Subject: Transport robot for our assembly halls

Hello,

We move parts between halls on trolleys that people push by hand. We want a low-profile lifting transport robot that drives under a trolley, lifts it by 40 mm and carries it away without a driver. The heaviest loaded trolley weighs 1,000 kg.

The trolleys stay as they are. Their beds measure up to 1,200 by 1,000 mm, the underside is 240 mm above the floor, and there are 700 mm between the legs. When carried, their castors must clear the floor by at least 15 mm. The robot may be up to 1,600 mm long and must turn round inside a 2.5 m circle. Our mezzanine allows 170 kg for the vehicle itself.

It should travel at 2.2 m/s and work an eight-hour shift of mixed duty on one charge. It has to dock by itself over our floor charger, which has two 48 V contacts 80 mm apart. The halls are dry, at 5 to 45 °C. The floors have steps of up to 5 mm and gaps of up to 15 mm.

People walk everywhere. With a full load it must stop from top speed within 2.5 m, even if the drive electronics fail. ISO 3691-4 applies, and ISO 13854 for finger gaps of 25 mm. If the battery dies under a load, one person must be able to lower the trolley and push the robot aside.

We expect to take 300 a year. This is a mid-priced industrial machine: cost matters, but downtime costs us more. Your maker should be the usual sort for industrial trucks, with its own sheet, welding, machining and assembly shops, and outside suppliers for castings, forgings, plastics, rubber, coating, electronics and drive parts.

Regards,
Head of internal logistics

The designer's answer:

**What 240 mm of height allows**

Everything must pass under a 240 mm bed, with a 5 mm step under the wheels. I put the lowered load face at 222 mm. A lift of 40 mm takes it to 262 mm, which raises the trolley by 22 mm.

The tallest bulk is the battery, 150 mm high on a floor whose top is at 52 mm. With its leads and a cover above it, the middle of the robot reaches 220 mm. An 8 mm plate over that, with 6 mm of strips and pads, would end at 234 mm. It would also weigh about 40 kg (1.02 × 0.62 × 0.008 × 7,850).

So the deck is a frame around the middle: two rails of 4 mm S355, 58.5 mm wide, outside the side walls, joined by a bar behind and a cross member in front. Four rubber pads carry the bed. The lift pins lie 6 mm and 63 mm from the pad centres, so the rails bend little.

**Where the wheels go**

Two driven wheels on one axle turn the robot on the spot. An axle in the middle, with castors at both ends, would give the smallest circle. But each drive reaches 218 mm in from its wall, so the pair would cut the battery in two, and six wheels would need springs or a jointed hull to keep the driven ones on the floor.

I set the axle 337 mm ahead of the middle, with two castors 715 mm behind it. The far corner then sweeps a radius of √(1,057² + 315²) = 1,103 mm. The castors hang on a rocker with a lengthwise pin, so the robot stands on three points. The rocker swings 2° each way, or 5 mm at each castor.

With the load at the middle of the pads, the driven wheels take about 70% of it. With the robot's own share that is 3.9 kN per wheel. The bought 160 × 45 polyurethane tyres carry 500 kg at 10 km/h; here they see about 400 kg at 7.9 km/h.

**Torque at the wheels**

The loaded robot weighs about 1,190 kg. At 2% rolling resistance it needs 230 N, and 1 m/s² adds 1,190 N. That is 57 N m per wheel. The 2.4 N m motor alone would give 30 N at the tread, so a 15:1 planetary gearbox follows it. The wheel then has 34 N m rated and 94 N m peak, within the gearbox's 120 N m. At 2.2 m/s the wheel turns at 263 rpm and the motor at 3,940 of its 4,000 rpm.

The gearbox shaft carries no wheel load. The rim runs on a double-row bearing, 50 × 90, on a hollow C45 stub axle, 2.4 mm from the middle of the tread. A disc that floats on the shaft's spline passes the torque on.

**One screw for four corners**

Four screw jacks would need four drives kept in step, and one that fails tilts the load. I use one actuator and let steel keep the corners level. Each deck pin stands on a link, and each link on a 52 mm crank. The four cranks sit on two cross shafts of 32 mm hexagon C45, coupled by two tie rods.

A ball screw pulls 65 mm arms on the rear shaft. It needs 9,810 × 52/65 = 7.8 kN, or about 8.3 kN with the deck and the screw's lean. At 5 mm lead and 5:1 the motor gives 8,300 × 0.005/(2π × 5) = 1.3 N m, about 1.5 with losses, against 2.4 rated. The wheel's motor therefore serves here too, with the same brake and encoder. The spring brake holds 4 N m.

The longest run of the rear shaft carries about 255 N m, which gives 40 MPa in a 32 mm round. The screw also bends this shaft, by 8,300 × 0.365 × 83.5/483 = 524 N m at the inner drive arm, or about 160 MPa. Its fatigue strength there, at the set screw's dimple, has to be worked out before release. Each tie rod pushes with 2 kN; at 18 mm diameter and 728 mm length it buckles near 20 kN. The link bushes see 2,650/(16 × 12) = 14 MPa.

Links cannot hold the deck fore and aft. Two 16 mm posts under its rear do, in bushed aluminium guide blocks that also form the end stops.

**Hull, covers and 300 a year**

That volume does not pay for press tools. The hull is laser-cut and folded S235, welded, and then bored in line for the shafts and reamed for the drives' dowels. One coat covers it all. Pivots and shafts are turned, and levers are laser-cut and then faced and bored. Trays and most flat covers are aluminium to save mass. The scanner and motor covers have shapes that sheet cannot follow, so they are moulded in PC-ABS with draft. The polycarbonate service panel grows about 1.2 mm between its outer screws over 40 °C, so its holes are 5.5 mm for M4.

**Stopping, and people's fingers**

Two safety scanners stand at opposite corners, and there are four stop buttons. The left side cover hides at least 22° along that side from the front scanner, and the rear scanner's 275° field leaves out at least 12° along the right side. So the scanners must be moved and turned, or other sensors must watch both sides. The motors brake first. If they fail, the spring brakes give 2 × 4 × 15/0.08 = 1,500 N, or 1.26 m/s². That takes 1.92 m, and 2.25 m with 0.15 s of reaction.

The lowered rear bar lies in a trough with 25 mm under it and 26 mm behind it. I could not keep 25 mm everywhere. The bar passes the notches in the side walls at 2 mm and the trough's front wall at 3 mm, and it stops 4 mm above the notches' floors and 7 mm above the speaker rings. In front, the deck comes down 22 mm above the scanner's collar and 2 mm beside its hood. The rails pass the side walls at 5 mm and stop 0.5 mm above two rest pins, 7 mm above the side covers, 17 mm above the tyres and 23 mm above the front box, and the deck's rear blocks land on the guides. The deck therefore moves only while the scanners see nobody in reach, or under a held enabling switch. Even so, each gap that can't be opened to 25 mm needs a flexible guard that keeps fingers out at every height, and room for it beside the tyres has to be found. The front stop button does have its 25 mm under the deck; 19 mm higher it would have only 6 mm. It sits to the right of the camera, since at this height a palm would not reach it between camera and scanner.

**Power, leads and a dead battery**

The battery holds 48 V × 120 Ah = 5.8 kWh, a mean of 720 W over eight hours. Three bought servo drives feed the motors. Leads run along both walls in steel hangers that keep them off the tie rods. The actuator has a slack loop, and no cable goes to the deck. Two brass shoes with ramps, 80 mm apart under the nose, meet the charger. They stay dead until a contactor closes.

A 24 V pack plugged into the console releases either the wheel brakes or the lift brake. The load then drives the lift motor as a generator into a resistor, and the deck should sink at about 8 mm/s.

**Building it and getting back in**

The rocker goes into the coated hull from below and the wheel drives from the sides. The actuator and tie rods go in from above, and the shafts are pushed through their arms. Guides, side covers, electronics, end boxes and top covers follow. The deck is welded and screwed together, its pin bores are reamed in line, and it is lowered onto the links last.

With its wheel off, a whole drive comes out through the side cover's arch. The battery lifts out between the rails once the top cover is off and the leads above it are unplugged.

**Against the brief**

- 1,000 kg by 40 mm: the motor suffices for a load centred on the pads, with 1.5 of its 2.4 N m, but the rear shaft's fatigue strength is open; more than 58 mm to one side it overloads a tyre, and off-centre loads are to be tested. Trolley castors clear by 15 mm: met, 22 mm.
- Under 240 mm: met. The highest point is a socket cap's tether at about 225 mm.
- Between legs 700 mm apart: met, 634 mm over the wheel discs. Length: met, 1,440 mm. Turning circle: met, 2.2 m.
- 170 kg: missed. The estimate is 188 kg. At least 18 kg must come off, and whatever the guards and load cells add. Sheet of 3 mm instead of 4 mm takes only 12 kg off the hull's 48 kg, so lighter end boxes, lift and drive parts must give the rest; the strength of them all has to be checked.
- 2.2 m/s: met at 48 V, with little motor speed in reserve; missed below about 48 × 3,940/4,000 = 47.3 V, so a partly discharged battery needs a faster motor winding or a lower ratio.
- Stop within 2.5 m: to be tested, 2.25 m calculated.
- ISO 13854: missed, among others at the places named above. ISO 3691-4: to be tested with the scanner interlock, once both sides are watched.
- Eight hours, 5 to 45 °C, docking, rescue lowering and pushing the dead robot aside: to be tested.
- Steps and gaps: to be tested. From rest, square against a 5 mm step, each driven wheel needs 3,900 × √(0.080² − 0.075²) = 109 N m and has 94, so the control must back off and take a run, or the drives need more torque. The lowest parts, the drive plates, clear the floor by 20 mm.
- Cost: not costed.

One hazard stays open in the three-point stance. A full load whose centre lies more than about 230 mm to one side tips the robot onto the rocker's stops. Load cells at the four shaft bearings must find the load's centre as it leaves the floor, and the lift must set it down if it lies too far out. With the wheels 584 mm apart, a tyre reaches its 500 kg when a full load lies only (500 − 400) × 584/1,000 = 58 mm to one side; what braking and bends leave of that has to be worked out, and trolleys loaded further out need stronger tyres.

None of these changes is in the model that follows. The guards, the load cells, the view along both sides, the rear shaft and the motor's speed hold up its release; the mass holds up its use on the mezzanine.

design.py (build123d, millimetres) builds the pieces and their assembly, and ends with product, the parts list, where each made piece names the folder of its shop programs. Its other words: bodies: what moves as one, the first standing still; joins: how the copies of a body hold; joints: a tree, each at 0 in the pose drawn; stops: copies that meet at the end of a range; loops: pins that close a linkage; couples: gears, screws, belts and cables; rolls: how it runs on the floor; cables: drawn only; order: each copy with the way it comes from, and how far; show: about six seconds of the product at work; along: threaded on before the wire is fixed; carries: the load of its use; yearly: how many are made in a year; spec: the ratings, loads, sizes and flows of such a product; drives: what moves each axis; tools: tool points with their payload; unit: two parts of one bought reducer or screw; tolerances: datums, sizes and fits that matter, by piece. Part 1 of 5:

FILE: design.py
"""Low-profile lifting transport robot: two driven wheels, two castors on a rocker, and a deck that lifts 1000 kg by 40 mm.

x runs to the robot's right, y forward, z up. Side plates are drawn flat, with the robot's y and z as their x and y.
"""

from math import asin, atan2, cos, degrees, hypot, radians, sin, sqrt, tan

from build123d import *


# Outline
END_Y, BOX_X, DECK_TOP, STROKE = 720, 315, 222, 40
SIDES = (-1, 1)
PITCH = {3: 0.5, 4: 0.7, 5: 0.8, 6: 1, 8: 1.25, 10: 1.5, 12: 1.75}
CLEAR = {3: 3.4, 4: 4.5, 5: 5.5, 6: 6.6, 8: 9, 10: 11}
SPOT = {3: 6.5, 4: 8, 5: 10, 6: 11, 8: 14}
CLINCH = {4: 5.4, 5: 6.4, 6: 8.7, 8: 10.5}  # holes for self-clinching nuts
LEAD_IN = 0.5  # at the mouth of a seat

# Chassis
FRAME_T = 4
WALL_IN, WALL_TOP, COVER_SEAT = 242, 218, 215
WALL_OUT = WALL_IN + FRAME_T
FLOOR_Z, FLOOR_FRONT, FLOOR_REAR = 48, 278, -495
FLOOR_TOP = FLOOR_Z + FRAME_T
SILL_X, SILL_TOP, SILL_FRONT, SILL_CORNER = 312, 78, 255, 6
SILL_WINDOWS, WINDOW_L, WINDOW_TOP = [187 - 70 * k for k in range(5)], 47, 63
SILL_ARROWS, SILL_HOLES, SILL_HOLE_Z, LASHING_Y = (240, 154, -183, -289), (229, 48, -134), 69, -382
FRONT_WALL_Y, FRONT_WALL_X, FRONT_WALL_EAR = 546, 281, 168
FRONT_GROMMETS = [(-190, 60), (190, 60)]
PAN_Z, PAN_RIM = 32, 66  # the pans under the end boxes
PAN_TOP = PAN_Z + FRAME_T
WEB_TOP, WEB_FLANGE, WEB_SCREWS, WEB_SCREW_Y = 152, 35, (68, 146), 12
DRIVE_WEBS = (274, 396)
WEB_PORT = (218, 122)
TROUGH_Y, TROUGH_T = (-429, -474), 2
HANGER_YS, HANGER_W, HANGER_T, HANGER_X, HANGER_Z, HANGER_SCREW_Z = (-70, 50, 170, 285, 365), 30, 2, 216, 194, 207
CHANNEL_Y, CHANNEL_L, CHANNEL_SCREWS = -230, 108, (-44, 44)  # over all the way of the rear tie arms
COVER_BAR_Y, COVER_BAR_W, COVER_BAR_SCREWS = -156, 30, [(-149, 196), (-163, 196)]
COVER_BAR_X, RIM_GAP = WALL_IN - 0.6, 0.6  # room for bent widths and their coats
WALL_TAB_YS, WALL_TAB_L, TAB_FOOT = (210, -20, -250), 30, FLOOR_Z + 0.5  # the walls stand in slots of the floor
BELLY_Z, BELLY_T = 23.5, 1.5
WALL_BLANKS = [(-376, 170), (-416, 82)]
PAN_BLANKS, LID_BLANKS, FLANGE_BLANK = [(-297, 452), (297, 452)], [(62, 667), (110, 592), (217, 565), (230, 554)], (198, 532)

# Wheel drives
AXLE_Y, WHEEL_D, TYRE_W, TRACK = 337, 160, 45, 584
BAND_D, TYRE_PRESS = (134, 140), 0.09  # the tyre's steel band, bored H7, is pressed onto the rim: 0.05 tight at the least, which holds 340 N m
RIM_LIP_D, TYRE_LIP = 136, 4
AXLE_Z = WHEEL_D / 2
WHEEL_IN = (TRACK - TYRE_W) / 2 - WALL_OUT  # from the wall to the wheel's inner face
DISC_D, DISC_T, DISC_SEAT, DISC_PCD, CAP_D = 132, 5, 66, 112, 26
RIM_POCKET, RIM_WEB = (100, 122), 11
SPLINE, SPLINE_PLAY, SPLINE_Z = (16, 20, 4), 0.1, 30  # ISO 14, 6 x 16 x 20; the disc floats on it
DRIVE_PLATE_T, STUB_FLANGE, STUB_PCD = 10, 12, 96
ARCH_R = WHEEL_D / 2 + 4
DRIVE_PLATE_R = ARCH_R - 3  # with its wheel off, the whole drive comes out through the side cover's arch
DRIVE_PLATE_SCREWS = [(s * y, z) for s in SIDES for y, z in ((72, -14), (45, 57))]  # from the axle
DRIVE_DOWELS = [(s * 70, 20) for s in SIDES]
HUB_BEARING, HUB_BEARING_Z = (50, 90, 30.2), 28.5  # 3210-2RS, two rows in angular contact, sealed on both sides
HUB_BEARING_END = HUB_BEARING_Z + HUB_BEARING[2]
HUB_SHOULDERS, HUB_GROOVE = (58, 80), 47  # DIN 471 groove, with 4.5 of land beyond it
GEAR_D, GEAR_PILOT, GEAR_PCD, GEAR_FLANGE = 80, 60, 70, 8
WHEEL_GEAR_L, WHEEL_RATIO, LIFT_GEAR_L, LIFT_RATIO = 75, 15, 60, 5

# The motor, three alike; z runs away from its gearbox
MOTOR_D, MOTOR_L, MOTOR_PILOT, MOTOR_PCD, SHIELD_PCD = 104, 63, 50, 92, 93
MOTOR_BEARING, MOTOR_BEARINGS_Z = (17, 35, 10), (4, 60)  # 6003
ROTOR_JOURNAL = MOTOR_BEARING[0] + 0.006  # k5
STATOR_D, STATOR_BORE, STATOR_L, STATOR_Z, ROTOR_BORE = 85, 63, 23, 21, 51
OUTLET_Z, OUTLET_THREAD, OUTLET_REACH, OUTLET_H = 52, 16, 26, 13
BRAKE_Z, BRAKE_D, BRAKE_L, BRAKE_FLANGE, BRAKE_PCD = 74, 87, 42.3, 6, 72
ENCODER_PLATE_T, MOTOR_END = 4, 143
READER_Z = BRAKE_Z + BRAKE_L + ENCODER_PLATE_T
RING_Z, READER_TURN, READER_SCREW = READER_Z + 0.5, 30, (33.5, 14)
MOTOR_KEYS_Z, ENCODER_KEY_Z = (-14, 89), RING_Z + 9

# Rocker and castors
ROCKER_Y, ROCKER_Z, ROCKER_T, ROCKER_GAP, ROCKER_SWING = -378, 104, 12, 88, 2
CASTOR_X, CASTOR_H, CASTOR_D, CASTOR_TRAIL, CASTOR_HOLES = 150, 128, 100, 28, (45, 30)
ROCKER_PIN_HEAD, ROCKER_PIN_FLAT, ROCKER_PIN_PLAY, KEEPER_Z = 34, 14, 0.8, ROCKER_Z + 17.6
ROCKER_LUG_Y, ROCKER_LUG_T, BUFFER_X = 66, 20, 105

# Lift
LUG_YS, LUG_Z = (452, -276), 136
CRANK_R, ARM_R, LINK_L = 52, 65, 50
CRANK_REACH = sqrt(CRANK_R**2 - (STROKE / 2) ** 2)
CRANK_SWING = degrees(atan2(STROKE / 2, CRANK_REACH))
OVERTRAVEL = 2  # from the end of the stroke to the upper stop
CRANK_OVER = degrees(asin((STROKE / 2 + OVERTRAVEL) / CRANK_R))
SHAFT_YS, SHAFT_Z = [y + CRANK_REACH for y in LUG_YS], LUG_Z - LINK_L + STROKE / 2
ARM_BACK, ARM_PIN_Z = ARM_R * sin(radians(CRANK_SWING)), SHAFT_Z + ARM_R * cos(radians(CRANK_SWING))
SHAFT_AF, JOURNAL_D, CRANK_SQUARE, PIN_D, JOURNAL_X = 32, 30, 24, 16, 226
CRANK_X, CRANK_T, LINK_X, LEVER_T, EYE_R = 253, 19, 274, 14, 15
CRANK_PIN_D = PIN_D - 0.03  # f7, the shaft of a wrapped bush to ISO 3547
CRANK_EYE_D = PIN_D - 0.07  # H7; the pin is pressed in
FACING, EYE_BUSH_L = 1, 12  # cranks, links and arms are faced to their thickness
GUIDE_BUSH_L, BUSH_D, BUSH_SUNK = 20, PIN_D + 2, 1
BUSH_STOP_D = PIN_D + 0.8  # the shoulder that each wrapped bush is pressed against
CRANK_WASHER_T, STOP_WASHER_T = 6, 5
HOUSING_D, HOUSING_FLANGE, HOUSING_L = 58, 4.5, 18
SHAFT_BEARING, SHAFT_BEARING_SEAT, SHAFT_BEARING_BALL = (JOURNAL_D, 47, 22), 18, 40.7  # GE 30
TIE_ARM_X, TIE_X, TIE_ROD_D, ROD_END_L, ROD_THREAD = 206, 229, 18, 50, 18
TIE_R, TIE_LEAN = 67, 5  # the tie arms lean back, clear of the front wall
TIE_BACK, TIE_Z = TIE_R * sin(radians(CRANK_SWING + TIE_LEAN)), SHAFT_Z + TIE_R * cos(radians(CRANK_SWING + TIE_LEAN))
TIE_ROD_L = LUG_YS[0] - LUG_YS[1] - 2 * (ROD_END_L - ROD_THREAD)
ACTUATOR_X, TRUNNION_Y, TRUNNION_Z = 158, -140, 157
TRUNNION_D, TRUNNION_L, TRUNNION_SEAT, TRUNNION_LOCK = 12, 30, 20, (34, 18)
STRINGER_GAP, STRINGER_T, DRIVE_ARM_GAP = 41.5, 8, 27.5  # from the actuator's axis
TIE_ARM_XS, DRIVE_ARM_XS = [s * (TIE_ARM_X + LEVER_T / 2) for s in SIDES], [ACTUATOR_X + s * (DRIVE_ARM_GAP + LEVER_T / 2) for s in SIDES]
ARM_HUB, SET_SCREW_TURN, SET_SCREW_L, DIMPLE = 28, -60, 16, 3
NUT_REACH = hypot(TRUNNION_Y - SHAFT_YS[1] + ARM_BACK, ARM_PIN_Z - TRUNNION_Z)
NUT_SEAT, NUT_D, NUT_PCD, NUT_ANGLES, SCREW_LEAD = 10, 36, 47, (45, 90, 135, 225, 270, 315), 5
THRUST_D, THRUST_FLATS, THRUST_FRONT, THRUST_END, THRUST_SUNK = 84, 80, -14, 51.5, 10
THRUST_BEARING, THRUST_Z = (15, 42, 13), 10  # 7302
GUIDE_Y, GUIDE_Z, GUIDE_T, GUIDE_PAD_T, GUIDE_SHIM_T = (-366, -300), (80, 162), 33, 10, 2
GUIDE_X = WALL_OUT + GUIDE_PAD_T + GUIDE_SHIM_T
GUIDE_SCREWS, GUIDE_SUNK, GUIDE_DOWELS = [(-309, 90), (-309, 152), (-331, 128)], 9, [(-328, 90), (-328, 152)]
POST_X, POST_Y, POST_Z = GUIDE_X + GUIDE_T / 2, -351, (66, 192)
UPPER_STOP, STOP_BORE = POST_Z[0] + STROKE + OVERTRAVEL, 25
REST_PIN, REST_PIN_D, REST_PIN_L, REST_PIN_SEAT = (-204, 159.5), 18, 66, 51
LIFT_SENSORS = [(LUG_YS[0], SHAFT_Z + k * (STROKE / 2 + EYE_R)) for k in SIDES]  # the crank's eye covers each for the last 1 of the stroke

# Deck
DECK_FRONT, DECK_L, RAIL_IN, RAIL_OUT, RAIL_TOP, RAIL_BOTTOM = 575, 1021, 251, 309.5, 216, 169
REAR_BAR_T, REAR_BAR_Z, FINGER_GAP = 12, 188, 25
TROUGH_Z = REAR_BAR_Z - FINGER_GAP - TROUGH_T  # the lowered bar leaves a finger its room, ISO 13854
RAIL_REAR = DECK_FRONT - DECK_L + REAR_BAR_T
STRIP_T, PAD_T, PAD_L, PAD_YS, PAD_HOLES, PAD_HOLE_D = 3, 3, 250, (446, -213), 106, 9
RAIL_X, RAIL_W, RAIL_SCREW_X = (RAIL_IN + RAIL_OUT) / 2, RAIL_OUT - RAIL_IN, 16.5
PAD_SCREW_YS, STRIP_SCREW_YS = [y + k * PAD_HOLES for y in PAD_YS for k in SIDES], (128, -426)
MEMBER_T, MEMBER_SCREWS = 8, [(544, 200), (544, 177), (511, 188.5)]
FRONT_LUG_SCREWS = [(444, 200), (444, 177)]
REAR_LUG_SCREWS, GUARD_SCREW = [(y, z) for y in (-272, -332) for z in (178, 202)], (-358.5, 168)
LUG_BLOCK_X, LUG_LEG_T, LUG_SOCKET, LUG_PIN_D, REAR_LUG_T, GUARD_T = 260, 13, 4, 20, 4, 2
PAD_RELIEFS = [RAIL_X + s * RAIL_SCREW_X - LUG_BLOCK_X for s in SIDES]
LUG_PIN_X = LUG_BLOCK_X + LUG_LEG_T - LUG_SOCKET
LUG_PIN_L, LUG_PIN_NECK, LUG_STUD_L, LUG_KEY = RAIL_OUT - LUG_PIN_X, LINK_X + LEVER_T + 0.5 - LUG_PIN_X, 10, 6

# Covers
SIDE_COVER_X, SIDE_COVER_T, SIDE_COVER_Z, SIDE_SEAM = 291, 2, (60, 205), -199
SIDE_COVER_SCREWS = [(430, 81), (436, 51), (505, 185), (230, 185), (20, 185), (-188, 108)]
COVER_TAB_YS, COVER_TAB_W = (229, 12, -134), 14  # behind the sill the cover stands in slots of the floor
PANEL_SCREW, PANEL_GUIDE_SCREWS = (-215, 185), [(-318, 106), (-318, 138)]
SHUTTER_T, SHUTTER_W, SHUTTER_DROP, SHUTTER_FLANGE, SHUTTER_GAP = 1, 34, 58, 14, 0.8
SHUTTER_X = SIDE_COVER_X - SHUTTER_GAP - SHUTTER_T
SHUTTER_SCREW_X, SHUTTER_SCREWS = SHUTTER_X - SHUTTER_FLANGE / 2, (-9, 9)
TOP_X, TOP_T, TOP_FRONT, TOP_REAR, TONGUE_X = WALL_IN - 0.5, 3, 527, -406, 140
TOP_SCREWS = [(-215, 520), (215, 520), (0, COVER_BAR_Y)]
SERVICE_SCREWS = [(-195, COVER_BAR_Y), (195, COVER_BAR_Y), (-215, -399), (215, -399)]
SHIELD_Y, SHIELD_SIZE, SHIELD_T, SHIELD_HOLE = 385, (410, 246), 1, 12  # over all the 48 V terminals
SPEAKER_AT, SPEAKER_D, SPEAKER_L, SPEAKER_PCD, SPEAKER_ANGLES = (-445, 131), 100, 26, 88, (330, 30, 90, 150, 210)

# Console
CONSOLE_T, CONSOLE_TOP, CONSOLE_FOOT, TAB_T = 2, 217, 106, 3
CONSOLE_FRONT, CONSOLE_KNEE, CONSOLE_BACK = -476, -523, -577
CONSOLE_CREASE = CONSOLE_TOP - (CONSOLE_KNEE - CONSOLE_BACK)
FACET_X, FACET_ANGLE, FACET_L, FACET_SCREW, FACET_SCREW_Z = 201, 30, 50.5, 28, 153
CONTROL_XS, CONTROL_DOWN = (104, 154, 204), 31
CONSOLE_SCREWS = [(-227, -483), (227, -483)]

# End boxes: 1 is the front, -1 the rear
BOX_T = 3
BOX_Z, BOX_START = {1: (31, 96), -1: (26, 109)}, {1: 422, -1: 500}
BOX_SIDE_SCREWS = {1: [(648, 56), (558, 56), (527, 53)], -1: [(540, 52), (683, 52)]}
BOX_END_SCREWS = {1: [(-190, 56), (0, 56), (190, 56)], -1: [(-190, 52), (47, 52), (190, 52)]}
WINDOW_INSET, WINDOW_DROP, CORNER_INSET = 13, 9, 10
SIDE_WINDOW, TOP_WINDOW = [(0, 0, 1), (58, 0, 1), (0, -17, 1)], [(0, 0, 1), (28, 0, 1), (0, 28, 1)]
STITCH_XS = [60 * k for k in range(-4, 5) if k]
STOP_AT, ANTENNA_AT = {1: (268, 645), -1: (-268, -645)}, {1: (202, 645), -1: (-280, -555)}
FRONT_STOP, SIDE_STOP, STOP_HOLE = (130, 129), (-100, 125), 16.2  # the lowered deck leaves a finger its room above the front one
LAMP_Z, LAMP_D, LAMP_FRONT, LAMP_L, LAMP_SCREWS = 80, 50, -712, 50, [(-32, -646), (32, -646)]
SONAR_X, SONAR_Z, SONAR_WALL, SONAR_SCREWS = -62, 84, -690, [(-62, -646), (-62, -670)]
RADIO_SCREWS, AMPLIFIER_SCREWS, GYRO_SCREWS = [(-122, -590), (-122, -684)], [(80, -674), (116, -674)], [(130, 672), (108, 632)]
CAMERA_AT, CAMERA_HOOD, CAMERA_HOOD_SCREW, CAMERA_SCREW = (14, 605), (142, 100, 45), (56, 35), 22.5
INDICATOR_AT, INDICATOR_SIZE, INDICATOR_HOLE, INDICATOR_POST = (287, 692), 32, 11.5, 20
CONTACT_Y, CONTACT_X, CONTACT_SIZE, CONTACT_Z, CONTACT_BOLT = 620, 40, (30, 110), 21, 22
CONTACT_FLAT, CONTACT_RAMP, CONTACT_RIB, TERMINAL_Z = 50, 20, 16, 42
CARRIER_T, CARRIER_SCREWS = 5, [(x, y) for x in (-72, 72) for y in (-40, 40)]

# Scanners; x looks out of the corner, z = 0 is the collar's top
SCANNER_AT, SCANNER_TURN, SCANNER_Z = (236, 656), 30, {1: 147, -1: 141}
SCANNER_BACK, SCANNER_R, SCANNER_NOSE, SCANNER_DEEP, SCANNER_TOP = -72, 54, -6, 72, 63
COLLAR_R, COLLAR_CENTRE, COLLAR_T, COLLAR_SCREW_X, COLLAR_SCREWS = 89, -33, 3, -51, {1: (-11, -40), -1: (-11,)}
COLLAR_FLAT, COLLAR_SLOT, WING_TIP = 87.6, (12, 6), COLLAR_SCREW_X + 11
HOOD_T, DRAFT, SHUT_OFF = 3, 0.6, 3  # of the moulded covers
HOOD_CORNER, HOOD_CUT = (-64, 46), 33
HOOD_Z, STRUT_FOOT, STRUT_LEAN, HOOD_SCREWS, HOOD_SCREW_UP = (50, 74), 10, 14, (-14, -34), 52
# Three jack screws set the scanner's pitch, and slots its roll; four screws draw it against the jacks, with 1.2 N m and thread lock.
# All heads are hexagons, staggered so that an open spanner reaches each from above on the finished robot
SCANNER_ROWS, SCANNER_STEP, SCANNER_SEAT, JACK_L = (-8, -22), 15, SCANNER_BACK + 1.5, 8
SCANNER_SCREWS = [(k * SCANNER_STEP, z) for z, steps in zip(SCANNER_ROWS, ((-3, 3), (-1, 1))) for k in steps]
SCANNER_JACKS = [(k * SCANNER_STEP, z) for z, steps in zip(SCANNER_ROWS, ((-2, 2), (0,))) for k in steps]

# Battery and electronics
BATTERY_AT, BATTERY_SIZE, BATTERY_BOLT = (-54, 67), (310, 410, 150), (143, 193)
TRAY_T = 3
TRAY_TOP = WEB_TOP + TRAY_T
SERVO_SIZE, SERVO_AT = (100, 64, 28), [(-130, 390), (0, 390), (130, 390)]
CONTACTOR_SIZE, CONTACTOR_AT = (70, 44, 34), [(-145, 470), (-65, 470), (15, 470)]
CONVERTER_SIZE, CONVERTER_AT = (110, 48, 28), [(125, 470)]
FUSE_SIZE, FUSE_AT = (100, 30, 28), [(-130, 325)]
PRECHARGE_SIZE, PRECHARGE_AT = (50, 20, 15), [(15, 437)]
BUSBAR_SIZE, BUSBAR_AT, FUSED_OUTLETS = (110, 40, 28), [(130, 325)], [(x, -12, 31) for x in (-17, -26, -35)]
DIODE_SIZE, DIODE_AT = (60, 20, 15), [(-125, 437), (62, -271)]
BRAKING_AT, RESISTOR_SIZE, RESISTOR_AT = [(171, 248)], (60, 20, 15), [(171, 208)]
RELAY_SIZE, RELAY_AT = (60, 24, 28), [(-12, -271), (168, -326)]
COMPUTER_SIZE, COMPUTER_AT = (150, 100, 28), [(-115, -354)]
SAFETY_SIZE, SAFETY_AT = (140, 96, 28), [(38, -354)]
SWITCH_SIZE, SWITCH_AT = (100, 60, 28), [(168, -372)]
COMPUTER_WAYS, SAFETY_WAYS, SWITCH_WAYS = (9, 3), (16, 6), (4, 3)  # plugs on top, ports behind
DISPLAY_SIZE, DISPLAY_AT = (100, 56, 28), [(30, -225)]
BOARD_AT, BOARD_SIZE, BOARD_HOLE, BOARD_POST, BOARD_T = (-120, -235), (130, 90), (60, 40), 8, 1.6
BOARD_PLUGS = [(x, y) for y in (36, -36) for x in range(-45, 46, 18)]
INDICATOR_PLUG = (0, -11)

UP, DOWN = (Align.CENTER, Align.CENTER, Align.MIN), (Align.CENTER, Align.CENTER, Align.MAX)
X, Y, Z = Vector(1, 0, 0), Vector(0, 1, 0), Vector(0, 0, 1)


# ---------------------------------------------------------------- features that many pieces share
def outline(*corners):
    """A closed outline through corners (u, v) or (u, v, radius)."""
    with BuildSketch() as sketch:
        Polygon(*[c[:2] for c in corners], align=None)
        for u, v, radius in [c for c in corners if len(c) == 3]:
            fillet(sketch.vertices().sort_by_distance((u, v, 0))[0], radius)
    return sketch.sketch


def both_halves(*corners):
    """The corners of one half, and their mirror images across u = 0."""
    return [*corners, *[(-c[0], *c[1:]) for c in reversed(corners)]]


def folded(middle, thickness, radius):
    """The section of a folded sheet, from the line through its middle and the inside radius of its bends."""
    points = [Vector(*p) for p in middle]
    ways = [(b - a).normalized() for a, b in zip(points, points[1:])]
    skins = {1: [], -1: []}
    for point, before, after in zip(points, [ways[0], *ways], [*ways, ways[-1]]):
        mitre, turn = Z.cross(before + after) / (1 + before.dot(after)), before.cross(after).Z
        for side, skin in skins.items():
            corner = point + mitre * side * thickness / 2
            skin.append((corner.X, corner.Y, radius + thickness * (turn * side < 0)) if abs(turn) > 1e-6 else (corner.X, corner.Y))
    return outline(*skins[1], *reversed(skins[-1]))


def turned(*corners):
    """The half section of a round piece through (radius, z) or (radius, z, chamfer), ready to revolve about z."""
    with BuildSketch(Plane.XZ) as sketch:
        Polygon(*[c[:2] for c in corners], align=None)
        for r, z, size in [c for c in corners if len(c) == 3]:
            chamfer(sketch.vertices().sort_by_distance((r, z, 0))[0], size)
    return sketch.sketch


def pointing(point, way):
    """A place at the point, with its z along the way."""
    return Plane(origin=point, z_dir=way).location


def ring(diameter, angles, z=None):
    """Points on a bolt circle."""
    return [(diameter / 2 * cos(radians(a)), diameter / 2 * sin(radians(a)), *([] if z is None else [z])) for a in angles]


def corners_of(x, y, *rest):
    return [(i * x, j * y, *rest) for i in SIDES for j in SIDES]


def block(xs, ys, zs, mode=Mode.ADD):
    with Locations((sum(xs) / 2, sum(ys) / 2, sum(zs) / 2)):
        Box(abs(xs[1] - xs[0]), abs(ys[1] - ys[0]), abs(zs[1] - zs[0]), mode=mode)


def posts(points, way, diameter, length, mode=Mode.ADD):
    with Locations(*[pointing(p, way) for p in points]):
        Cylinder(diameter / 2, length, align=UP, mode=mode)


def holes(points, facing, diameter, depth):
    """Holes into a face that looks along facing."""
    posts(points, -facing, diameter, depth, Mode.SUBTRACT)


def tapped(points, facing, size, depth):
    """Blind threads, drilled three pitches deeper."""
    holes(points, facing, size, depth)
    holes(points, facing, size - PITCH[size], depth + 3 * PITCH[size])


def countersunk(points, facing, size, depth):
    """Seats for ISO 10642 heads; M4 gets a wide hole, which leaves a land in 3 mm sheet."""
    head, hole = 2.24 * size, 4.8 if size == 4 else CLEAR[size]
    holes(points, facing, hole, depth)
    with Locations(*[pointing(p, facing) for p in points]):
        Cone(hole / 2, head / 2, (head - hole) / 2, align=DOWN, mode=Mode.SUBTRACT)


def counterbored(points, facing, size, depth, sunk):
    holes(points, facing, CLEAR[size], depth)
    holes(points, facing, SPOT[size], sunk)


def lead_ins(points, facing, diameter):
    with Locations(*[pointing(p, facing) for p in points]):
        Cone(diameter / 2, diameter / 2 + LEAD_IN, LEAD_IN, align=DOWN, mode=Mode.SUBTRACT)


def bush_seats(points, facing, length):
    """Seats for wrapped bushes: a lead-in at the mouth, and a shoulder at the far end."""
    holes(points, facing, BUSH_D, length + BUSH_SUNK)
    lead_ins(points, facing, BUSH_D)


def circles(points, diameter):
    """Round holes in the sketch that is being drawn."""
    with Locations(*points):
        Circle(diameter / 2, mode=Mode.SUBTRACT)


def window(centre, width, height, radius):
    with Locations(centre):
        RectangleRounded(width, height, radius, mode=Mode.SUBTRACT)


def keyseat(z, radius, width, length, depth):
    """A DIN 6885 seat on the +y side of a shaft along z."""
    with BuildSketch(Plane.XZ.offset(-radius)) as seat:
        with Locations((0, z)):
            SlotOverall(length, width, rotation=90)
    extrude(seat.sketch, depth, -Y, mode=Mode.SUBTRACT)


def lever(length, hub, eye):
    """The outline of a lever along x, from the radius of its hub to that of its eye."""
    lean = (hub - eye) / length
    with BuildSketch() as sketch:
        Circle(hub)
        with Locations((length, 0)):
            Circle(eye)
        flank = [(hub * lean, hub * sqrt(1 - lean**2)), (length + eye * lean, eye * sqrt(1 - lean**2))]
        Polygon(*flank, *[(u, -v) for u, v in reversed(flank)], align=None)
    return sketch.sketch


# ---------------------------------------------------------------- chassis weldment
def make_floor_pan():
    mid_x, mid_z = SILL_X - FRAME_T / 2, FLOOR_Z + FRAME_T / 2
    with BuildPart() as pan:
        extrude(Plane.XZ.offset(-FLOOR_FRONT) * folded(both_halves((-mid_x, SILL_TOP), (-mid_x, mid_z)), FRAME_T, FRAME_T), FLOOR_FRONT - FLOOR_REAR)
        block((-WALL_IN, WALL_IN), (FLOOR_REAR, ROCKER_Y + ROCKER_GAP), (0, SILL_TOP), Mode.SUBTRACT)  # the castors' well
        for s in SIDES:
            block((s * WALL_OUT, s * SILL_X), (SILL_FRONT, FLOOR_FRONT), (0, SILL_TOP), Mode.SUBTRACT)
            fillet(pan.edges().sort_by_distance((s * mid_x, SILL_FRONT, SILL_TOP + 1)).filter_by(Axis.X)[0], SILL_CORNER)
            for y in SILL_WINDOWS:
                block((s * (SILL_X - 16), s * SILL_X), (y - WINDOW_L / 2, y + WINDOW_L / 2), (0, WINDOW_TOP), Mode.SUBTRACT)
            with BuildSketch(Plane.YZ.offset(s * mid_x)):
                with Locations(*[(y, WINDOW_TOP) for y in SILL_ARROWS]):
                    Polygon(*both_halves((1.6, 11), (1.6, 5), (3.6, 5), (0.5, 0)), align=None)
            extrude(amount=FRAME_T / 2, both=True, mode=Mode.SUBTRACT)
            holes([(s * SILL_X, y, SILL_HOLE_Z) for y in SILL_HOLES], X * s, 5.5, FRAME_T)
            holes([(s * SILL_X, LASHING_Y, SILL_HOLE_Z - 1)], X * s, 8.5, FRAME_T)
            for y in WALL_TAB_YS:
                block((s * (WALL_IN - 0.2), s * (WALL_OUT + 0.2)), (y - WALL_TAB_L / 2 - 0.2, y + WALL_TAB_L / 2 + 0.2), (FLOOR_Z, FLOOR_TOP), Mode.SUBTRACT)
            for y in COVER_TAB_YS:
                block((s * (SIDE_COVER_X - 0.5), s * (SIDE_COVER_X + 3.5)), (y - COVER_TAB_W / 2 - 1, y + COVER_TAB_W / 2 + 1), (FLOOR_Z, FLOOR_TOP), Mode.SUBTRACT)
        holes([(BATTERY_AT[0] + x, BATTERY_AT[1] + y, FLOOR_TOP) for x, y in corners_of(*BATTERY_BOLT)], Z, CLINCH[6], FRAME_T)
    return pan.part


def make_side_wall():
    notch, tail = MOTOR_D / 2 + 2, CONSOLE_BACK + 28.5
    with BuildPart() as wall:
        with BuildSketch():
            add(outline((FRONT_WALL_Y, WALL_TOP, 3), (FRONT_WALL_Y, FRONT_WALL_EAR + 0.5), (FRONT_WALL_Y - FRAME_T, FRONT_WALL_EAR + 0.5), (FRONT_WALL_Y - FRAME_T, PAN_TOP),
                        (AXLE_Y + notch, PAN_TOP), (AXLE_Y + notch, AXLE_Z), (AXLE_Y - notch, AXLE_Z), (AXLE_Y - notch, FLOOR_TOP), (FLOOR_REAR - 2, FLOOR_TOP), (FLOOR_REAR - 2, PAN_TOP),
                        (tail, PAN_TOP), (tail, CONSOLE_TOP + tail - CONSOLE_KNEE), (CONSOLE_KNEE, CONSOLE_TOP), (TROUGH_Y[1], CONSOLE_TOP), (TROUGH_Y[1], REAR_BAR_Z - 4, 4),
                        (RAIL_REAR + 2, REAR_BAR_Z - 4, 4), (RAIL_REAR + 2, WALL_TOP, 8)))
            with Locations(*[(y, TAB_FOOT) for y in WALL_TAB_YS]):
                Rectangle(WALL_TAB_L, FRAME_T, align=(Align.CENTER, Align.MIN))
            window((-497.5, CONSOLE_TOP), 2, 18, 0.9)  # two slits beside the console
            window((tail, 187), 12, 2, 0.9)
            circles([(AXLE_Y, AXLE_Z)], 2 * notch)  # the drive goes in with its lead outlet
            window((AXLE_Y, AXLE_Z + notch), 28, 38, 4)
            circles([(AXLE_Y + y, AXLE_Z + z) for y, z in DRIVE_PLATE_SCREWS], CLINCH[8])
            circles([(AXLE_Y + y, AXLE_Z + z) for y, z in DRIVE_DOWELS], 6.05)
            circles([(y, SHAFT_Z) for y in SHAFT_YS], HOUSING_D + 0.2)
            circles([*SIDE_COVER_SCREWS, PANEL_SCREW], 4)
            circles([(y, HANGER_SCREW_Z) for y in (*HANGER_YS, *[CHANNEL_Y + y for y in CHANNEL_SCREWS])], 4)
            with Locations(*LIFT_SENSORS):  # the switch points are set in these slots
                SlotCenterToCenter(6, 12.5, rotation=90, mode=Mode.SUBTRACT)
            circles(COVER_BAR_SCREWS, CLEAR[4])
            circles([(TRUNNION_Y, TRUNNION_Z)], 16)  # way in for the trunnion pin and its puller
            circles(GUIDE_SCREWS + GUIDE_DOWELS, 9)  # taps and reamers run out of the guide pad
            circles([REST_PIN, *WALL_BLANKS], 5)
            circles([(-378, 74)], 4.5)
            circles([SIDE_STOP], 10)
            circles([SPEAKER_AT], 11)
            circles([(SPEAKER_AT[0] + u, SPEAKER_AT[1] + v) for u, v in ring(SPEAKER_PCD, SPEAKER_ANGLES)], 4)
        extrude(amount=FRAME_T)
    return wall.part


def make_cross_web():
    mid = WEB_TOP - FRAME_T / 2
    with BuildPart() as web:
        extrude(Plane.YZ * folded([(FRAME_T / 2, FLOOR_TOP), (FRAME_T / 2, mid), (WEB_FLANGE, mid)], FRAME_T, FRAME_T), WALL_IN, both=True)
        holes([(0, 0, ROCKER_Z)], -Y, 20, FRAME_T)
        holes([(0, 0, KEEPER_Z)], -Y, 4, FRAME_T)
        holes([(s * WEB_PORT[0], 0, WEB_PORT[1]) for s in SIDES], -Y, 24, FRAME_T)
        holes([(s * x, WEB_SCREW_Y, WEB_TOP) for s in SIDES for x in WEB_SCREWS], Z, 4, FRAME_T)
    return web.part


def make_front_wall():
    mid_y, mid_z = -FRAME_T / 2, COVER_SEAT - FRAME_T / 2
    with BuildPart() as wall:
        extrude(Plane.YZ * folded([(mid_y, PAN_TOP), (mid_y, mid_z), (-34, mid_z)], FRAME_T, FRAME_T), WALL_IN, both=True)
        block((-FRONT_WALL_X, FRONT_WALL_X), (-FRAME_T, 0), (PAN_TOP, FRONT_WALL_EAR))
        holes([(x, 0, z) for x, z in FRONT_GROMMETS], Y, 30, FRAME_T)
        holes([(FRONT_STOP[0], 0, FRONT_STOP[1])], Y, STOP_HOLE, FRAME_T)
        holes([(s * (TIE_ARM_X + LEVER_T / 2), 0, 164) for s in SIDES], Y, 18, FRAME_T)  # a key reaches the set screws of the tie arms
        holes([(x, y - FRONT_WALL_Y, COVER_SEAT) for x, y in TOP_SCREWS[:2]], Z, 4, FRAME_T)
        holes([(FLANGE_BLANK[0], FLANGE_BLANK[1] - FRONT_WALL_Y, COVER_SEAT)], Z, 5, FRAME_T)
    return wall.part


def end_pan(end, start, rim_start):
    """The floor of an end box, with three rims that take the skirt's screws."""
    x, y, mid = BOX_X - BOX_T - RIM_GAP, END_Y - BOX_T, PAN_Z + FRAME_T / 2
    with BuildPart() as pan:
        extrude(Plane.XZ.offset(-end * rim_start) * folded(both_halves((FRAME_T / 2 - x, PAN_RIM), (FRAME_T / 2 - x, mid)), FRAME_T, FRAME_T), y - 12 - rim_start, Y * end)
        extrude(Plane.YZ * folded([(end * (y - 20), mid), (end * (y - FRAME_T / 2), mid), (end * (y - FRAME_T / 2), PAN_RIM)], FRAME_T, FRAME_T), x - 12, both=True)
        block((-WALL_OUT, WALL_OUT), (end * start, end * rim_start), (PAN_Z, PAN_TOP))
        for s in SIDES:
            holes([(s * x, end * u, z) for u, z in BOX_SIDE_SCREWS[end]], X * s, 4, FRAME_T)
            holes([(s * INDICATOR_AT[0] + k * INDICATOR_HOLE, end * (INDICATOR_AT[1] - 3), PAN_TOP) for k in SIDES], Z, 3, FRAME_T)
        holes([(u, end * y, z) for u, z in BOX_END_SCREWS[end]], Y * end, 4, FRAME_T)
    return pan.part


def make_front_pan():
    with BuildPart() as pan:
        add(end_pan(1, DRIVE_WEBS[1], 445))
        with BuildSketch(Plane.XY.offset(PAN_Z)):
            with Locations(*[(s * CONTACT_X, CONTACT_Y) for s in SIDES]):
                RectangleRounded(CONTACT_SIZE[0] + 11, CONTACT_SIZE[1] + 11, 6)
        extrude(amount=FRAME_T, mode=Mode.SUBTRACT)
        holes([(x, CONTACT_Y + y, PAN_TOP) for x, y in CARRIER_SCREWS], Z, 4, FRAME_T)
        holes([(*p, PAN_TOP) for p in PAN_BLANKS], Z, 5, FRAME_T)
    return pan.part


def make_rear_pan():
    mid, rim = PAN_Z + FRAME_T / 2, ROCKER_Y - ROCKER_GAP - 1.5 * FRAME_T - 0.5
    with BuildPart() as pan:
        add(end_pan(-1, 485, 505))
        extrude(Plane.YZ * folded([(-490, mid), (rim, mid), (rim, FLOOR_TOP + 6)], FRAME_T, FRAME_T), WALL_IN - 1, both=True)  # shuts the box off from the castors' well
        block((-30, 30), (-END_Y, 12 - END_Y), (0, PAN_RIM), Mode.SUBTRACT)  # the warning lamp shines through
        block((-30, 30), (12 - END_Y, 15 - END_Y), (0, PAN_RIM), Mode.SUBTRACT)
    return pan.part


def make_belly_plate():  # closes the hull under the wheel motors
    rear, low, front = (z - BELLY_T / 2 for z in (FLOOR_Z, BELLY_Z + BELLY_T, PAN_Z))
    with BuildPart() as plate:
        section = [(FLOOR_FRONT - 11, rear), (FLOOR_FRONT - 2, rear), (AXLE_Y - 38, low), (AXLE_Y + 43, low), (DRIVE_WEBS[1] + 8, front), (DRIVE_WEBS[1] + 24, front)]
        extrude(Plane.YZ * folded(section, BELLY_T, BELLY_T), WALL_OUT - 1, both=True)
    return plate.part


def make_stringer():  # carries the lift actuator
    rear = ROCKER_Y + ROCKER_GAP + FRAME_T
    with BuildPart() as stringer:
        with BuildSketch():
            add(outline((rear, FLOOR_TOP), (DRIVE_WEBS[0], FLOOR_TOP), (DRIVE_WEBS[0], 70), (110, 78, 40), (-75, 105, 40), (TRUNNION_Y + 9, TRUNNION_Z + 17, 14), (TRUNNION_Y - 14, TRUNNION_Z + 17, 14),
                        (TRUNNION_Y - 42, 74, 12), (rear, 74)))
            circles([(TRUNNION_Y, TRUNNION_Z)], TRUNNION_D + 2)
        extrude(amount=STRINGER_T)
        for face, facing in ((STRINGER_T, Z), (0, -Z)):  # the two stringers take their bushes from opposite faces
            lead_ins([(TRUNNION_Y, TRUNNION_Z, face)], facing, TRUNNION_D + 2)
    return stringer.part


def guide_plate(thickness, margin, screw_hole, dowel_hole):
    with BuildPart() as plate:
        with BuildSketch():
            with Locations((sum(GUIDE_Y) / 2, sum(GUIDE_Z) / 2)):
                RectangleRounded(GUIDE_Y[1] - GUIDE_Y[0] + 2 * margin, GUIDE_Z[1] - GUIDE_Z[0] + 2 * margin, 3)
            circles(GUIDE_SCREWS, screw_hole)
            circles(GUIDE_DOWELS, dowel_hole)
        extrude(amount=thickness)
    return plate.part


def make_guide_pad():  # faced, tapped and reamed on the welded chassis
    return guide_plate(GUIDE_PAD_T, 2, 8, 8.03)


def make_guide_shim():  # faced to the gap that is measured between each chassis and its deck, 1 to 3
    return guide_plate(GUIDE_SHIM_T, 0, CLEAR[8], CLEAR[8])


def facet_point(along, inward, side=1):
    """A point of the console's cut corner: along it from the crease, and inward from its skin."""
    c, s = cos(radians(FACET_ANGLE)), sin(radians(FACET_ANGLE))
    return side * (FACET_X + along * c - inward * s), CONSOLE_BACK + along * s + inward * c


def facet_way(side):
    return Vector(side * sin(radians(FACET_ANGLE)), -cos(radians(FACET_ANGLE)), 0)


def make_console_tab():
    t, inward = TAB_T, CONSOLE_T + TAB_T / 2
    knee = (WALL_IN - t / 2 - facet_point(0, inward)[0]) / cos(radians(FACET_ANGLE))
    with BuildPart() as tab:
        extrude(folded([(WALL_IN - t / 2, -515), facet_point(knee, inward), facet_point(FACET_SCREW - 12, inward)], t, t), 11, both=True)
        holes([(*facet_point(FACET_SCREW, CONSOLE_T), 0)], facet_way(1), CLINCH[4], t)
    return tab.part


# ---------------------------------------------------------------- covers and console
def make_cover_bar():
    x, z = COVER_BAR_X - FRAME_T / 2, COVER_SEAT - FRAME_T / 2
    with BuildPart() as bar:
        extrude(Plane.XZ * folded(both_halves((-x, 186), (-x, z)), FRAME_T, FRAME_T), COVER_BAR_W / 2, both=True)
        holes([(u, 0, COVER_SEAT) for u, y in TOP_SCREWS + SERVICE_SCREWS if y == COVER_BAR_Y], Z, 4, FRAME_T)
        for s in SIDES:
            holes([(s * COVER_BAR_X, y - COVER_BAR_Y, v) for y, v in COVER_BAR_SCREWS], X * s, 4, FRAME_T)
    return bar.part


def hanger(length, screws):
    """Keeps the cables off the lift's linkage, and carries the edge of a cover."""
    half = HANGER_T / 2
    lip, back, floor, top = HANGER_X - half, WALL_IN - half, HANGER_Z - half, COVER_SEAT - half
    with BuildPart() as support:
        extrude(Plane.XZ * folded([(lip, HANGER_Z + 8), (lip, floor), (back, floor), (back, top), (WALL_IN - 10, top)], HANGER_T, HANGER_T), length / 2, both=True)
        holes([(WALL_IN, y, HANGER_SCREW_Z) for y in screws], X, CLEAR[4], HANGER_T)
    return support.part


def make_cable_hanger():
    return hanger(HANGER_W, [0])


def make_cable_channel():
    return hanger(CHANNEL_L, CHANNEL_SCREWS)


def make_trough():
    """The channel in which the deck's rear bar lies."""
    half, seat = TROUGH_T / 2, COVER_SEAT - TROUGH_T / 2
    front, rear, floor = TROUGH_Y[0] - half, TROUGH_Y[1] + half, TROUGH_Z + half
    with BuildPart() as trough:
        extrude(Plane.YZ * folded([(TOP_REAR + 16, seat), (front, seat), (front, floor), (rear, floor), (rear, seat), (CONSOLE_FRONT - 16, seat)], TROUGH_T, TROUGH_T), TOP_X, both=True)
        holes([(s * x, ROCKER_Y - ROCKER_GAP - FRAME_T + WEB_SCREW_Y, TROUGH_Z + TROUGH_T) for s in SIDES for x in WEB_SCREWS], Z, CLEAR[4], TROUGH_T)
        holes([(x, y, COVER_SEAT) for x, y in SERVICE_SCREWS[2:] + CONSOLE_SCREWS], Z, CLINCH[4], TROUGH_T)
    return trough.part


def make_edge_strip():
    with BuildPart() as strip:
        extrude(Plane.YZ * outline((0, 0), (0, 5, 2), (-23, 5, 4), (-23, 0)), TOP_X, both=True)
    return strip.part


def make_top_cover():
    seam = COVER_BAR_Y + 8
    with BuildPart() as cover:
        with BuildSketch():
            add(outline(*both_halves((TOP_X, TOP_FRONT, 3), (TOP_X, seam, 2), (TONGUE_X + 6, seam, 4), (TONGUE_X - 6, COVER_BAR_Y - 7.5, 4))))
            circles(TOP_SCREWS, CLEAR[4])
        extrude(amount=TOP_T)
    return cover.part


def make_terminal_shield():  # flame-retardant insulating sheet, bonded under the top cover
    with BuildPart() as shield:
        with BuildSketch():
            RectangleRounded(*SHIELD_SIZE, 5)
            circles([(x, y - SHIELD_Y) for x, y in COVER_POSTS], SHIELD_HOLE)
        extrude(amount=SHIELD_T)
    return shield.part


def make_service_panel():
    seam = COVER_BAR_Y + 7.5
    with BuildPart() as panel:
        with BuildSketch():
            add(outline(*both_halves((TOP_X, TOP_REAR, 3), (TOP_X, seam, 2), (TONGUE_X + 6.3, seam, 4), (TONGUE_X - 5.7, COVER_BAR_Y - 8, 4))))
            circles(SERVICE_SCREWS, 5.5)  # wide, so that the plastic can grow
        extrude(amount=TOP_T)
    return panel.part


def side_cover(stop_button):
    low, high = SIDE_COVER_Z
    arch, notch, foot = ARCH_R, LUG_YS[0] + 25, PAN_TOP + 8
    with BuildPart() as cover:
        with BuildSketch():
            add(outline((517, low + 10, 2), (517, high, 2), (notch, high, 2), (notch, 122, 12), (431, 122, 12), (420, 165, 10), (420, high, 2), (SIDE_SEAM + 15, high, 2), (SIDE_SEAM + 15, 143, 3),
                        (SIDE_SEAM, 143, 2), (SIDE_SEAM, GUIDE_Z[0], 2), (-158, GUIDE_Z[0], 3), (-158, low, 2), (AXLE_Y - arch, low), (AXLE_Y - arch, AXLE_Z), (AXLE_Y + arch, AXLE_Z),
                        (AXLE_Y + arch, foot, 2), (447, foot, 2), (447, low + 10, 3)))
            with Locations(*[(y, TAB_FOOT) for y in COVER_TAB_YS]):
                RectangleRounded(COVER_TAB_W, 20, 2, align=(Align.CENTER, Align.MIN))
            circles([(AXLE_Y, AXLE_Z)], 2 * arch)
            circles(SIDE_COVER_SCREWS, CLEAR[4])
            if stop_button:
                circles([SIDE_STOP], STOP_HOLE)
        extrude(amount=SIDE_COVER_T)
    return cover.part


def make_left_side_cover():
    return side_cover(False)


def make_right_side_cover():
    return side_cover(True)


def make_lift_panel():
    low, high = GUIDE_Z[0], SIDE_COVER_Z[1]
    pin, shelf = LUG_YS[1], GUIDE_Z[1] - 2
    with BuildPart() as panel:
        with BuildSketch():
            add(outline((SIDE_SEAM - 0.8, low, 2), (SIDE_SEAM - 0.8, 143.8, 2.5), (SIDE_SEAM + 14.2, 143.8, 2.5), (SIDE_SEAM + 14.2, high, 2), (pin + 24, high, 2), (pin + 24, shelf, 3), (pin + 12, shelf, 3),
                        (pin + 12, LUG_Z - 13, 11), (pin - 12, LUG_Z - 13, 11), (pin - 12, shelf, 3), (GUIDE_Y[0], shelf, 2), (GUIDE_Y[0], low, 2)))
            circles([REST_PIN], REST_PIN_D + 1)
            circles([PANEL_SCREW, *PANEL_GUIDE_SCREWS], CLEAR[4])
        extrude(amount=SIDE_COVER_T)
    return panel.part


def make_speaker_ring():
    r = SPEAKER_D / 2
    with BuildPart() as pod:
        revolve(turned((39, 0), (r, 0), (r, SPEAKER_L, 0.5), (37, SPEAKER_L, 0.5), (37, SPEAKER_L - 3), (39, SPEAKER_L - 3)))
        block((-r, r), (-r, -43), (0, SPEAKER_L), Mode.SUBTRACT)
        countersunk(ring(SPEAKER_PCD, SPEAKER_ANGLES, SPEAKER_L), Z, 4, SPEAKER_L)
    return pod.part


def make_rest_pin():
    with BuildPart() as pin:
        revolve(turned((CLEAR[5] / 2, 0), (REST_PIN_D / 2, 0, 0.5), (REST_PIN_D / 2, REST_PIN_L, 0.5), (6, REST_PIN_L), (6, REST_PIN_SEAT), (CLEAR[5] / 2, REST_PIN_SEAT)))
    return pin.part


SLOPE = Plane(origin=(0, CONSOLE_KNEE, CONSOLE_TOP), x_dir=X, z_dir=(0, -1, 1))


def make_console():
    half, slope_l = CONSOLE_T / 2, hypot(CONSOLE_KNEE - CONSOLE_BACK, CONSOLE_TOP - CONSOLE_CREASE)
    mitre, relief = half * tan(radians(22.5)), FACET_X - 4
    with BuildPart() as console:
        extrude(Plane.YZ * folded([(CONSOLE_FRONT, CONSOLE_TOP - half), (CONSOLE_KNEE + mitre, CONSOLE_TOP - half), (CONSOLE_BACK + half, CONSOLE_CREASE - mitre), (CONSOLE_BACK + half, CONSOLE_FOOT)], CONSOLE_T, CONSOLE_T), TOP_X, both=True)
        for s in SIDES:
            block((s * relief, s * WALL_OUT), (CONSOLE_BACK - 1, CONSOLE_BACK + 3), (CONSOLE_FOOT, CONSOLE_CREASE + 3), Mode.SUBTRACT)
            extrude(SLOPE * outline((s * relief, -slope_l), (s * relief, 5 - slope_l), (s * (FACET_X + 1), 5 - slope_l), (s * TOP_X, -42), (s * WALL_OUT, -42), (s * WALL_OUT, -slope_l)), -CONSOLE_T, mode=Mode.SUBTRACT)
        for s in SIDES:  # the two corner facets
            knee = half * tan(radians(FACET_ANGLE / 2))
            extrude(Plane.XY.offset(CONSOLE_FOOT) * folded([(s * (relief - 1), CONSOLE_BACK + half), facet_point(knee, half, s), facet_point(FACET_L, half, s)], CONSOLE_T, CONSOLE_T), CONSOLE_CREASE - 4 - CONSOLE_FOOT)
            facet = Plane(origin=(*facet_point(0, 0, s), CONSOLE_CREASE), x_dir=Z.cross(facet_way(s)), z_dir=facet_way(s))
            extrude(facet * outline((s * 4, -4), (s * FACET_L, -4), (s * FACET_L, FACET_L * sin(radians(FACET_ANGLE)) - 1), (s * 4, 1)), -CONSOLE_T)
            holes([(*facet_point(FACET_SCREW, 0, s), FACET_SCREW_Z)], facet_way(s), CLEAR[4], CONSOLE_T)
        holes([SLOPE.from_local_coords((x, -CONTROL_DOWN)) for x in (*[-x for x in CONTROL_XS], *CONTROL_XS[1:])], SLOPE.z_dir, 22.3, CONSOLE_T)
        holes([SLOPE.from_local_coords((CONTROL_XS[0], -CONTROL_DOWN))], SLOPE.z_dir, 16.2, CONSOLE_T)
        holes([SLOPE.from_local_coords((s * 72, -CONTROL_DOWN - 4)) for s in SIDES], SLOPE.z_dir, 3.5, CONSOLE_T)
        holes([(s * 190, -507, CONSOLE_TOP) for s in SIDES], Z, 14, CONSOLE_T)
        holes([(x, y, CONSOLE_TOP) for x, y in CONSOLE_SCREWS], Z, CLEAR[4], CONSOLE_T)
    return console.part


# ---------------------------------------------------------------- end boxes
def scanner_place(end):
    return Pos(-end * SCANNER_AT[0], end * SCANNER_AT[1], SCANNER_Z[end]) * Rot(0, 0, end * 90 + SCANNER_TURN)


def scanner_plan(grow=0, back=SCANNER_BACK):
    """The scanner's body from above: a round nose and a flat back."""
    with BuildSketch() as plan:
        with Locations((SCANNER_NOSE, 0)):
            Circle(SCANNER_R + grow)
            Rectangle(SCANNER_NOSE - back, 2 * (SCANNER_R + grow), align=(Align.MAX, Align.CENTER))
    return plan.sketch

def side_window_planes(end):
    """Where the four upright windows of an end box lie; each has its z through the skirt."""
    z, planes = BOX_Z[end][1] - WINDOW_DROP, []
    for s in SIDES:
        for origin, along, out in (((s * BOX_X, end * (END_Y - WINDOW_INSET), z), -Y * end, X * s), ((s * (BOX_X - WINDOW_INSET), end * END_Y, z), -X * s, Y * end)):
            normal = along.cross(Z)
            planes.append(Plane(origin=Vector(origin) - out * BOX_T * (normal.dot(out) > 0), x_dir=along, z_dir=normal))
    return planes


def top_window_places(end):
    return [Pos(s * (BOX_X - CORNER_INSET), end * (END_Y - CORNER_INSET), BOX_Z[end][1] - BOX_T) * Rot(0, 0, 180 + 45 * (2 - s) * end - 45) for s in SIDES]


def skirt(end):
    (low, top), start = BOX_Z[end], BOX_START[end]
    x, y = BOX_X - BOX_T / 2, END_Y - BOX_T / 2
    with BuildPart() as wrap:
        extrude(Plane.XY.offset(low) * folded(both_halves((-x, end * start), (-x, end * y)), BOX_T, BOX_T), top - low)
        extrude(Plane.YZ * outline((end * (END_Y - 50), low), (end * END_Y, low), (end * END_Y, low + 3), (end * (END_Y - 8), low + 3)), BOX_X, both=True, mode=Mode.SUBTRACT)  # the ends rise
        for plane in side_window_planes(end):
            extrude(plane * outline(*SIDE_WINDOW), BOX_T, mode=Mode.SUBTRACT)
        for s in SIDES:
            countersunk([(s * BOX_X, end * u, z) for u, z in BOX_SIDE_SCREWS[end]], X * s, 4, BOX_T)
        countersunk([(u, end * END_Y, z) for u, z in BOX_END_SCREWS[end]], Y * end, 4, BOX_T)
    return wrap.part


def make_front_skirt():
    (low, _), start = BOX_Z[1], BOX_START[1]
    with BuildPart() as front:
        add(skirt(1))
        extrude(Plane.YZ * outline((start, low), (start + 21, low), (start + 11, 61), (start, 63)), BOX_X, both=True, mode=Mode.SUBTRACT)
        for s in SIDES:
            holes([(s * BOX_X, *SIDE_COVER_SCREWS[0])], X * s, 8.5, BOX_T)
    return front.part


def make_rear_skirt():
    with BuildPart() as rear:
        add(skirt(-1))
        with BuildSketch(Plane.XZ.offset(END_Y)):
            with Locations((0, BOX_Z[-1][1])):
                SlotOverall(128, LAMP_D + 2, rotation=90)
            with Locations((SONAR_X, SONAR_Z)):
                Circle(14)
        extrude(amount=-BOX_T, mode=Mode.SUBTRACT)
    return rear.part


def lid(end, inner_edge):
    x, y = BOX_X - BOX_T, END_Y - BOX_T
    with BuildPart() as plate:
        with BuildSketch():
            add(outline(*both_halves((x, end * y, BOX_T), (x, end * BOX_START[end]), *inner_edge)))
            with Locations(*[(u, end * y) for u in STITCH_XS]):  # notches for the stitch welds
                Rectangle(9, 6, mode=Mode.SUBTRACT)
            add(Pos(0, 0, -SCANNER_Z[end]) * scanner_place(end) * scanner_plan(2), mode=Mode.SUBTRACT)
            for place in top_window_places(end):
                add(Pos(0, 0, BOX_T - BOX_Z[end][1]) * place * outline(*TOP_WINDOW), mode=Mode.SUBTRACT)
            circles([STOP_AT[end], ANTENNA_AT[end]], STOP_HOLE)
        extrude(amount=BOX_T)
    return plate.part


def make_front_lid():
    x, y = CAMERA_AT
    ledge = SIDE_COVER_X + SIDE_COVER_T + 4
    with BuildPart() as front:
        add(lid(1, [(ledge, BOX_START[1]), (ledge, FRONT_WALL_Y + 0.5)]))
        holes([(x + u, y + v, BOX_T) for u, v in corners_of(*CAMERA_HOOD_SCREW)], Z, CLINCH[4], BOX_T)
        holes([(x + s * CAMERA_SCREW, y + 28, BOX_T) for s in SIDES], Z, CLEAR[3], BOX_T)  # the camera's screws, and the way for its cable
        holes([(x, y - 22, BOX_T)], Z, 16, BOX_T)
        countersunk([(*p, BOX_T) for p in GYRO_SCREWS], Z, 4, BOX_T)
        holes([(*p, BOX_T) for p in LID_BLANKS], Z, 5, BOX_T)
        holes([(u, v, BOX_T) for u, v in ((172, 705), (172, 652), (155, 626), (155, 614), (185, 554), (100, 586), (-135, 554), (-63, 652))], Z, 4.5, BOX_T)
        with BuildSketch():  # a slit in line with the right wall
            with Locations((WALL_IN, 598)):
                SlotOverall(46, BOX_T, rotation=90)
        extrude(amount=BOX_T, mode=Mode.SUBTRACT)
    return front.part


def make_rear_lid():
    edge, bay = WALL_OUT + 0.5, -BOX_START[-1] - 12  # the lid stands back from the speakers
    with BuildPart() as rear:
        add(lid(-1, [(285, bay, 10), (edge, bay), (edge, facet_point(52, -0.6)[1]), (FACET_X, CONSOLE_BACK - 0.6)]))
        holes([(0, -END_Y - 5, BOX_T)], Z, LAMP_D + 3, BOX_T)
        countersunk([(*p, BOX_T) for p in LAMP_SCREWS + SONAR_SCREWS + RADIO_SCREWS + AMPLIFIER_SCREWS], Z, 4, BOX_T)
        holes([(-14, -607, BOX_T)], Z, 12.5, BOX_T)
        holes([(x, y, BOX_T) for x, y in ((110, -649), (100, -588), (70, -641), (47, -627), (-71, -586), (-237, -577), (-237, -629))], Z, 4.5, BOX_T)
    return rear.part


STRUT = Plane(origin=(SCANNER_BACK - BOX_T / 2, 0, STRUT_FOOT), x_dir=Y, z_dir=(cos(radians(STRUT_LEAN)), 0, -sin(radians(STRUT_LEAN))))


def scanner_bracket(end):
    """Stands on the lid: it holds the scanner by its back, the collar by two wings, and the hood on a leaning strut."""
    foot, back, wing, reach = BOX_Z[end][1] - SCANNER_Z[end], SCANNER_BACK - BOX_T / 2, COLLAR_R - COLLAR_T - BOX_T / 2, HOOD_SCREW_UP + 10
    with BuildPart() as bracket:
        extrude(Plane.XY.offset(foot) * folded([(WING_TIP, -wing), (back, -wing), (back, wing), (WING_TIP, wing)], BOX_T, BOX_T), -foot)
        knee = STRUT.from_local_coords((0, 4))
        extrude(Plane.XZ.offset(4) * folded([(back, 0), (back, STRUT_FOOT), (knee.X, knee.Z)], BOX_T, BOX_T), COLLAR_R - 15.5)
        extrude(STRUT * outline((11.5 - COLLAR_R, 4), (-4, 4), (-4, reach, 3), (-44, reach, 3)), BOX_T / 2, both=True)
        with BuildSketch(Plane.YZ.offset(SCANNER_BACK)):
            with Locations(*SCANNER_SCREWS):
                SlotCenterToCenter(2, CLEAR[5], rotation=90)
        extrude(amount=-BOX_T, mode=Mode.SUBTRACT)
        holes([(SCANNER_BACK, y, z) for y, z in SCANNER_JACKS], X, 5, BOX_T)
        holes([STRUT.from_local_coords((y, HOOD_SCREW_UP, BOX_T / 2)) for y in HOOD_SCREWS], STRUT.z_dir, CLEAR[4], BOX_T)
        for s in SIDES:
            holes([(COLLAR_SCREW_X, s * (COLLAR_R - COLLAR_T), z) for z in COLLAR_SCREWS[end]], Y * s, CLINCH[5], BOX_T)
    return bracket.part


def make_front_scanner_bracket():
    return scanner_bracket(1)


def make_rear_scanner_bracket():
    return scanner_bracket(-1)


def collar_body(end, inset=0):
    foot = BOX_Z[end][1] - SCANNER_Z[end]
    r = COLLAR_R - inset - foot * tan(radians(DRAFT))
    with BuildPart() as body:
        with BuildSketch(Plane.XY.offset(foot)):
            with Locations((COLLAR_CENTRE, 0)):
                Circle(r)
                Rectangle(2 * r, 2 * r, align=(Align.MAX, Align.CENTER), mode=Mode.SUBTRACT)
                Rectangle(COLLAR_CENTRE - SCANNER_BACK - 0.5 + inset, 2 * r, align=(Align.MAX, Align.CENTER))
        extrude(amount=-foot - inset, taper=DRAFT)
        if not inset:  # the open back leans where the mould's halves meet
            split(bisect_by=Plane(origin=(SCANNER_BACK + 0.5, 0, foot), z_dir=(cos(radians(SHUT_OFF)), 0, -sin(radians(SHUT_OFF)))))
        fillet(body.edges().group_by(Axis.Z)[-1].sort_by(Axis.X)[1:], 1 if inset else 2.5)
        for s in SIDES:  # flats near the nose; they run out through the top
            out = X.rotate(Axis.Z, s * SCANNER_TURN)
            split(bisect_by=Plane(origin=X * COLLAR_CENTRE + out * (COLLAR_FLAT - inset), z_dir=-out - Z * tan(radians(DRAFT))))
    return body.part


def collar_shell(end):
    with BuildPart() as shell:
        add(collar_body(end))
        add(collar_body(end, COLLAR_T), mode=Mode.SUBTRACT)
        extrude(scanner_plan(1), -COLLAR_T, mode=Mode.SUBTRACT)
        for s in SIDES:  # the bracket's wings show through its top
            block((SCANNER_BACK, WING_TIP + 0.5), (s * (COLLAR_R - COLLAR_T - BOX_T - 0.5), s * (COLLAR_R - COLLAR_T)), (-COLLAR_T - 1, 0), Mode.SUBTRACT)
    return shell.part
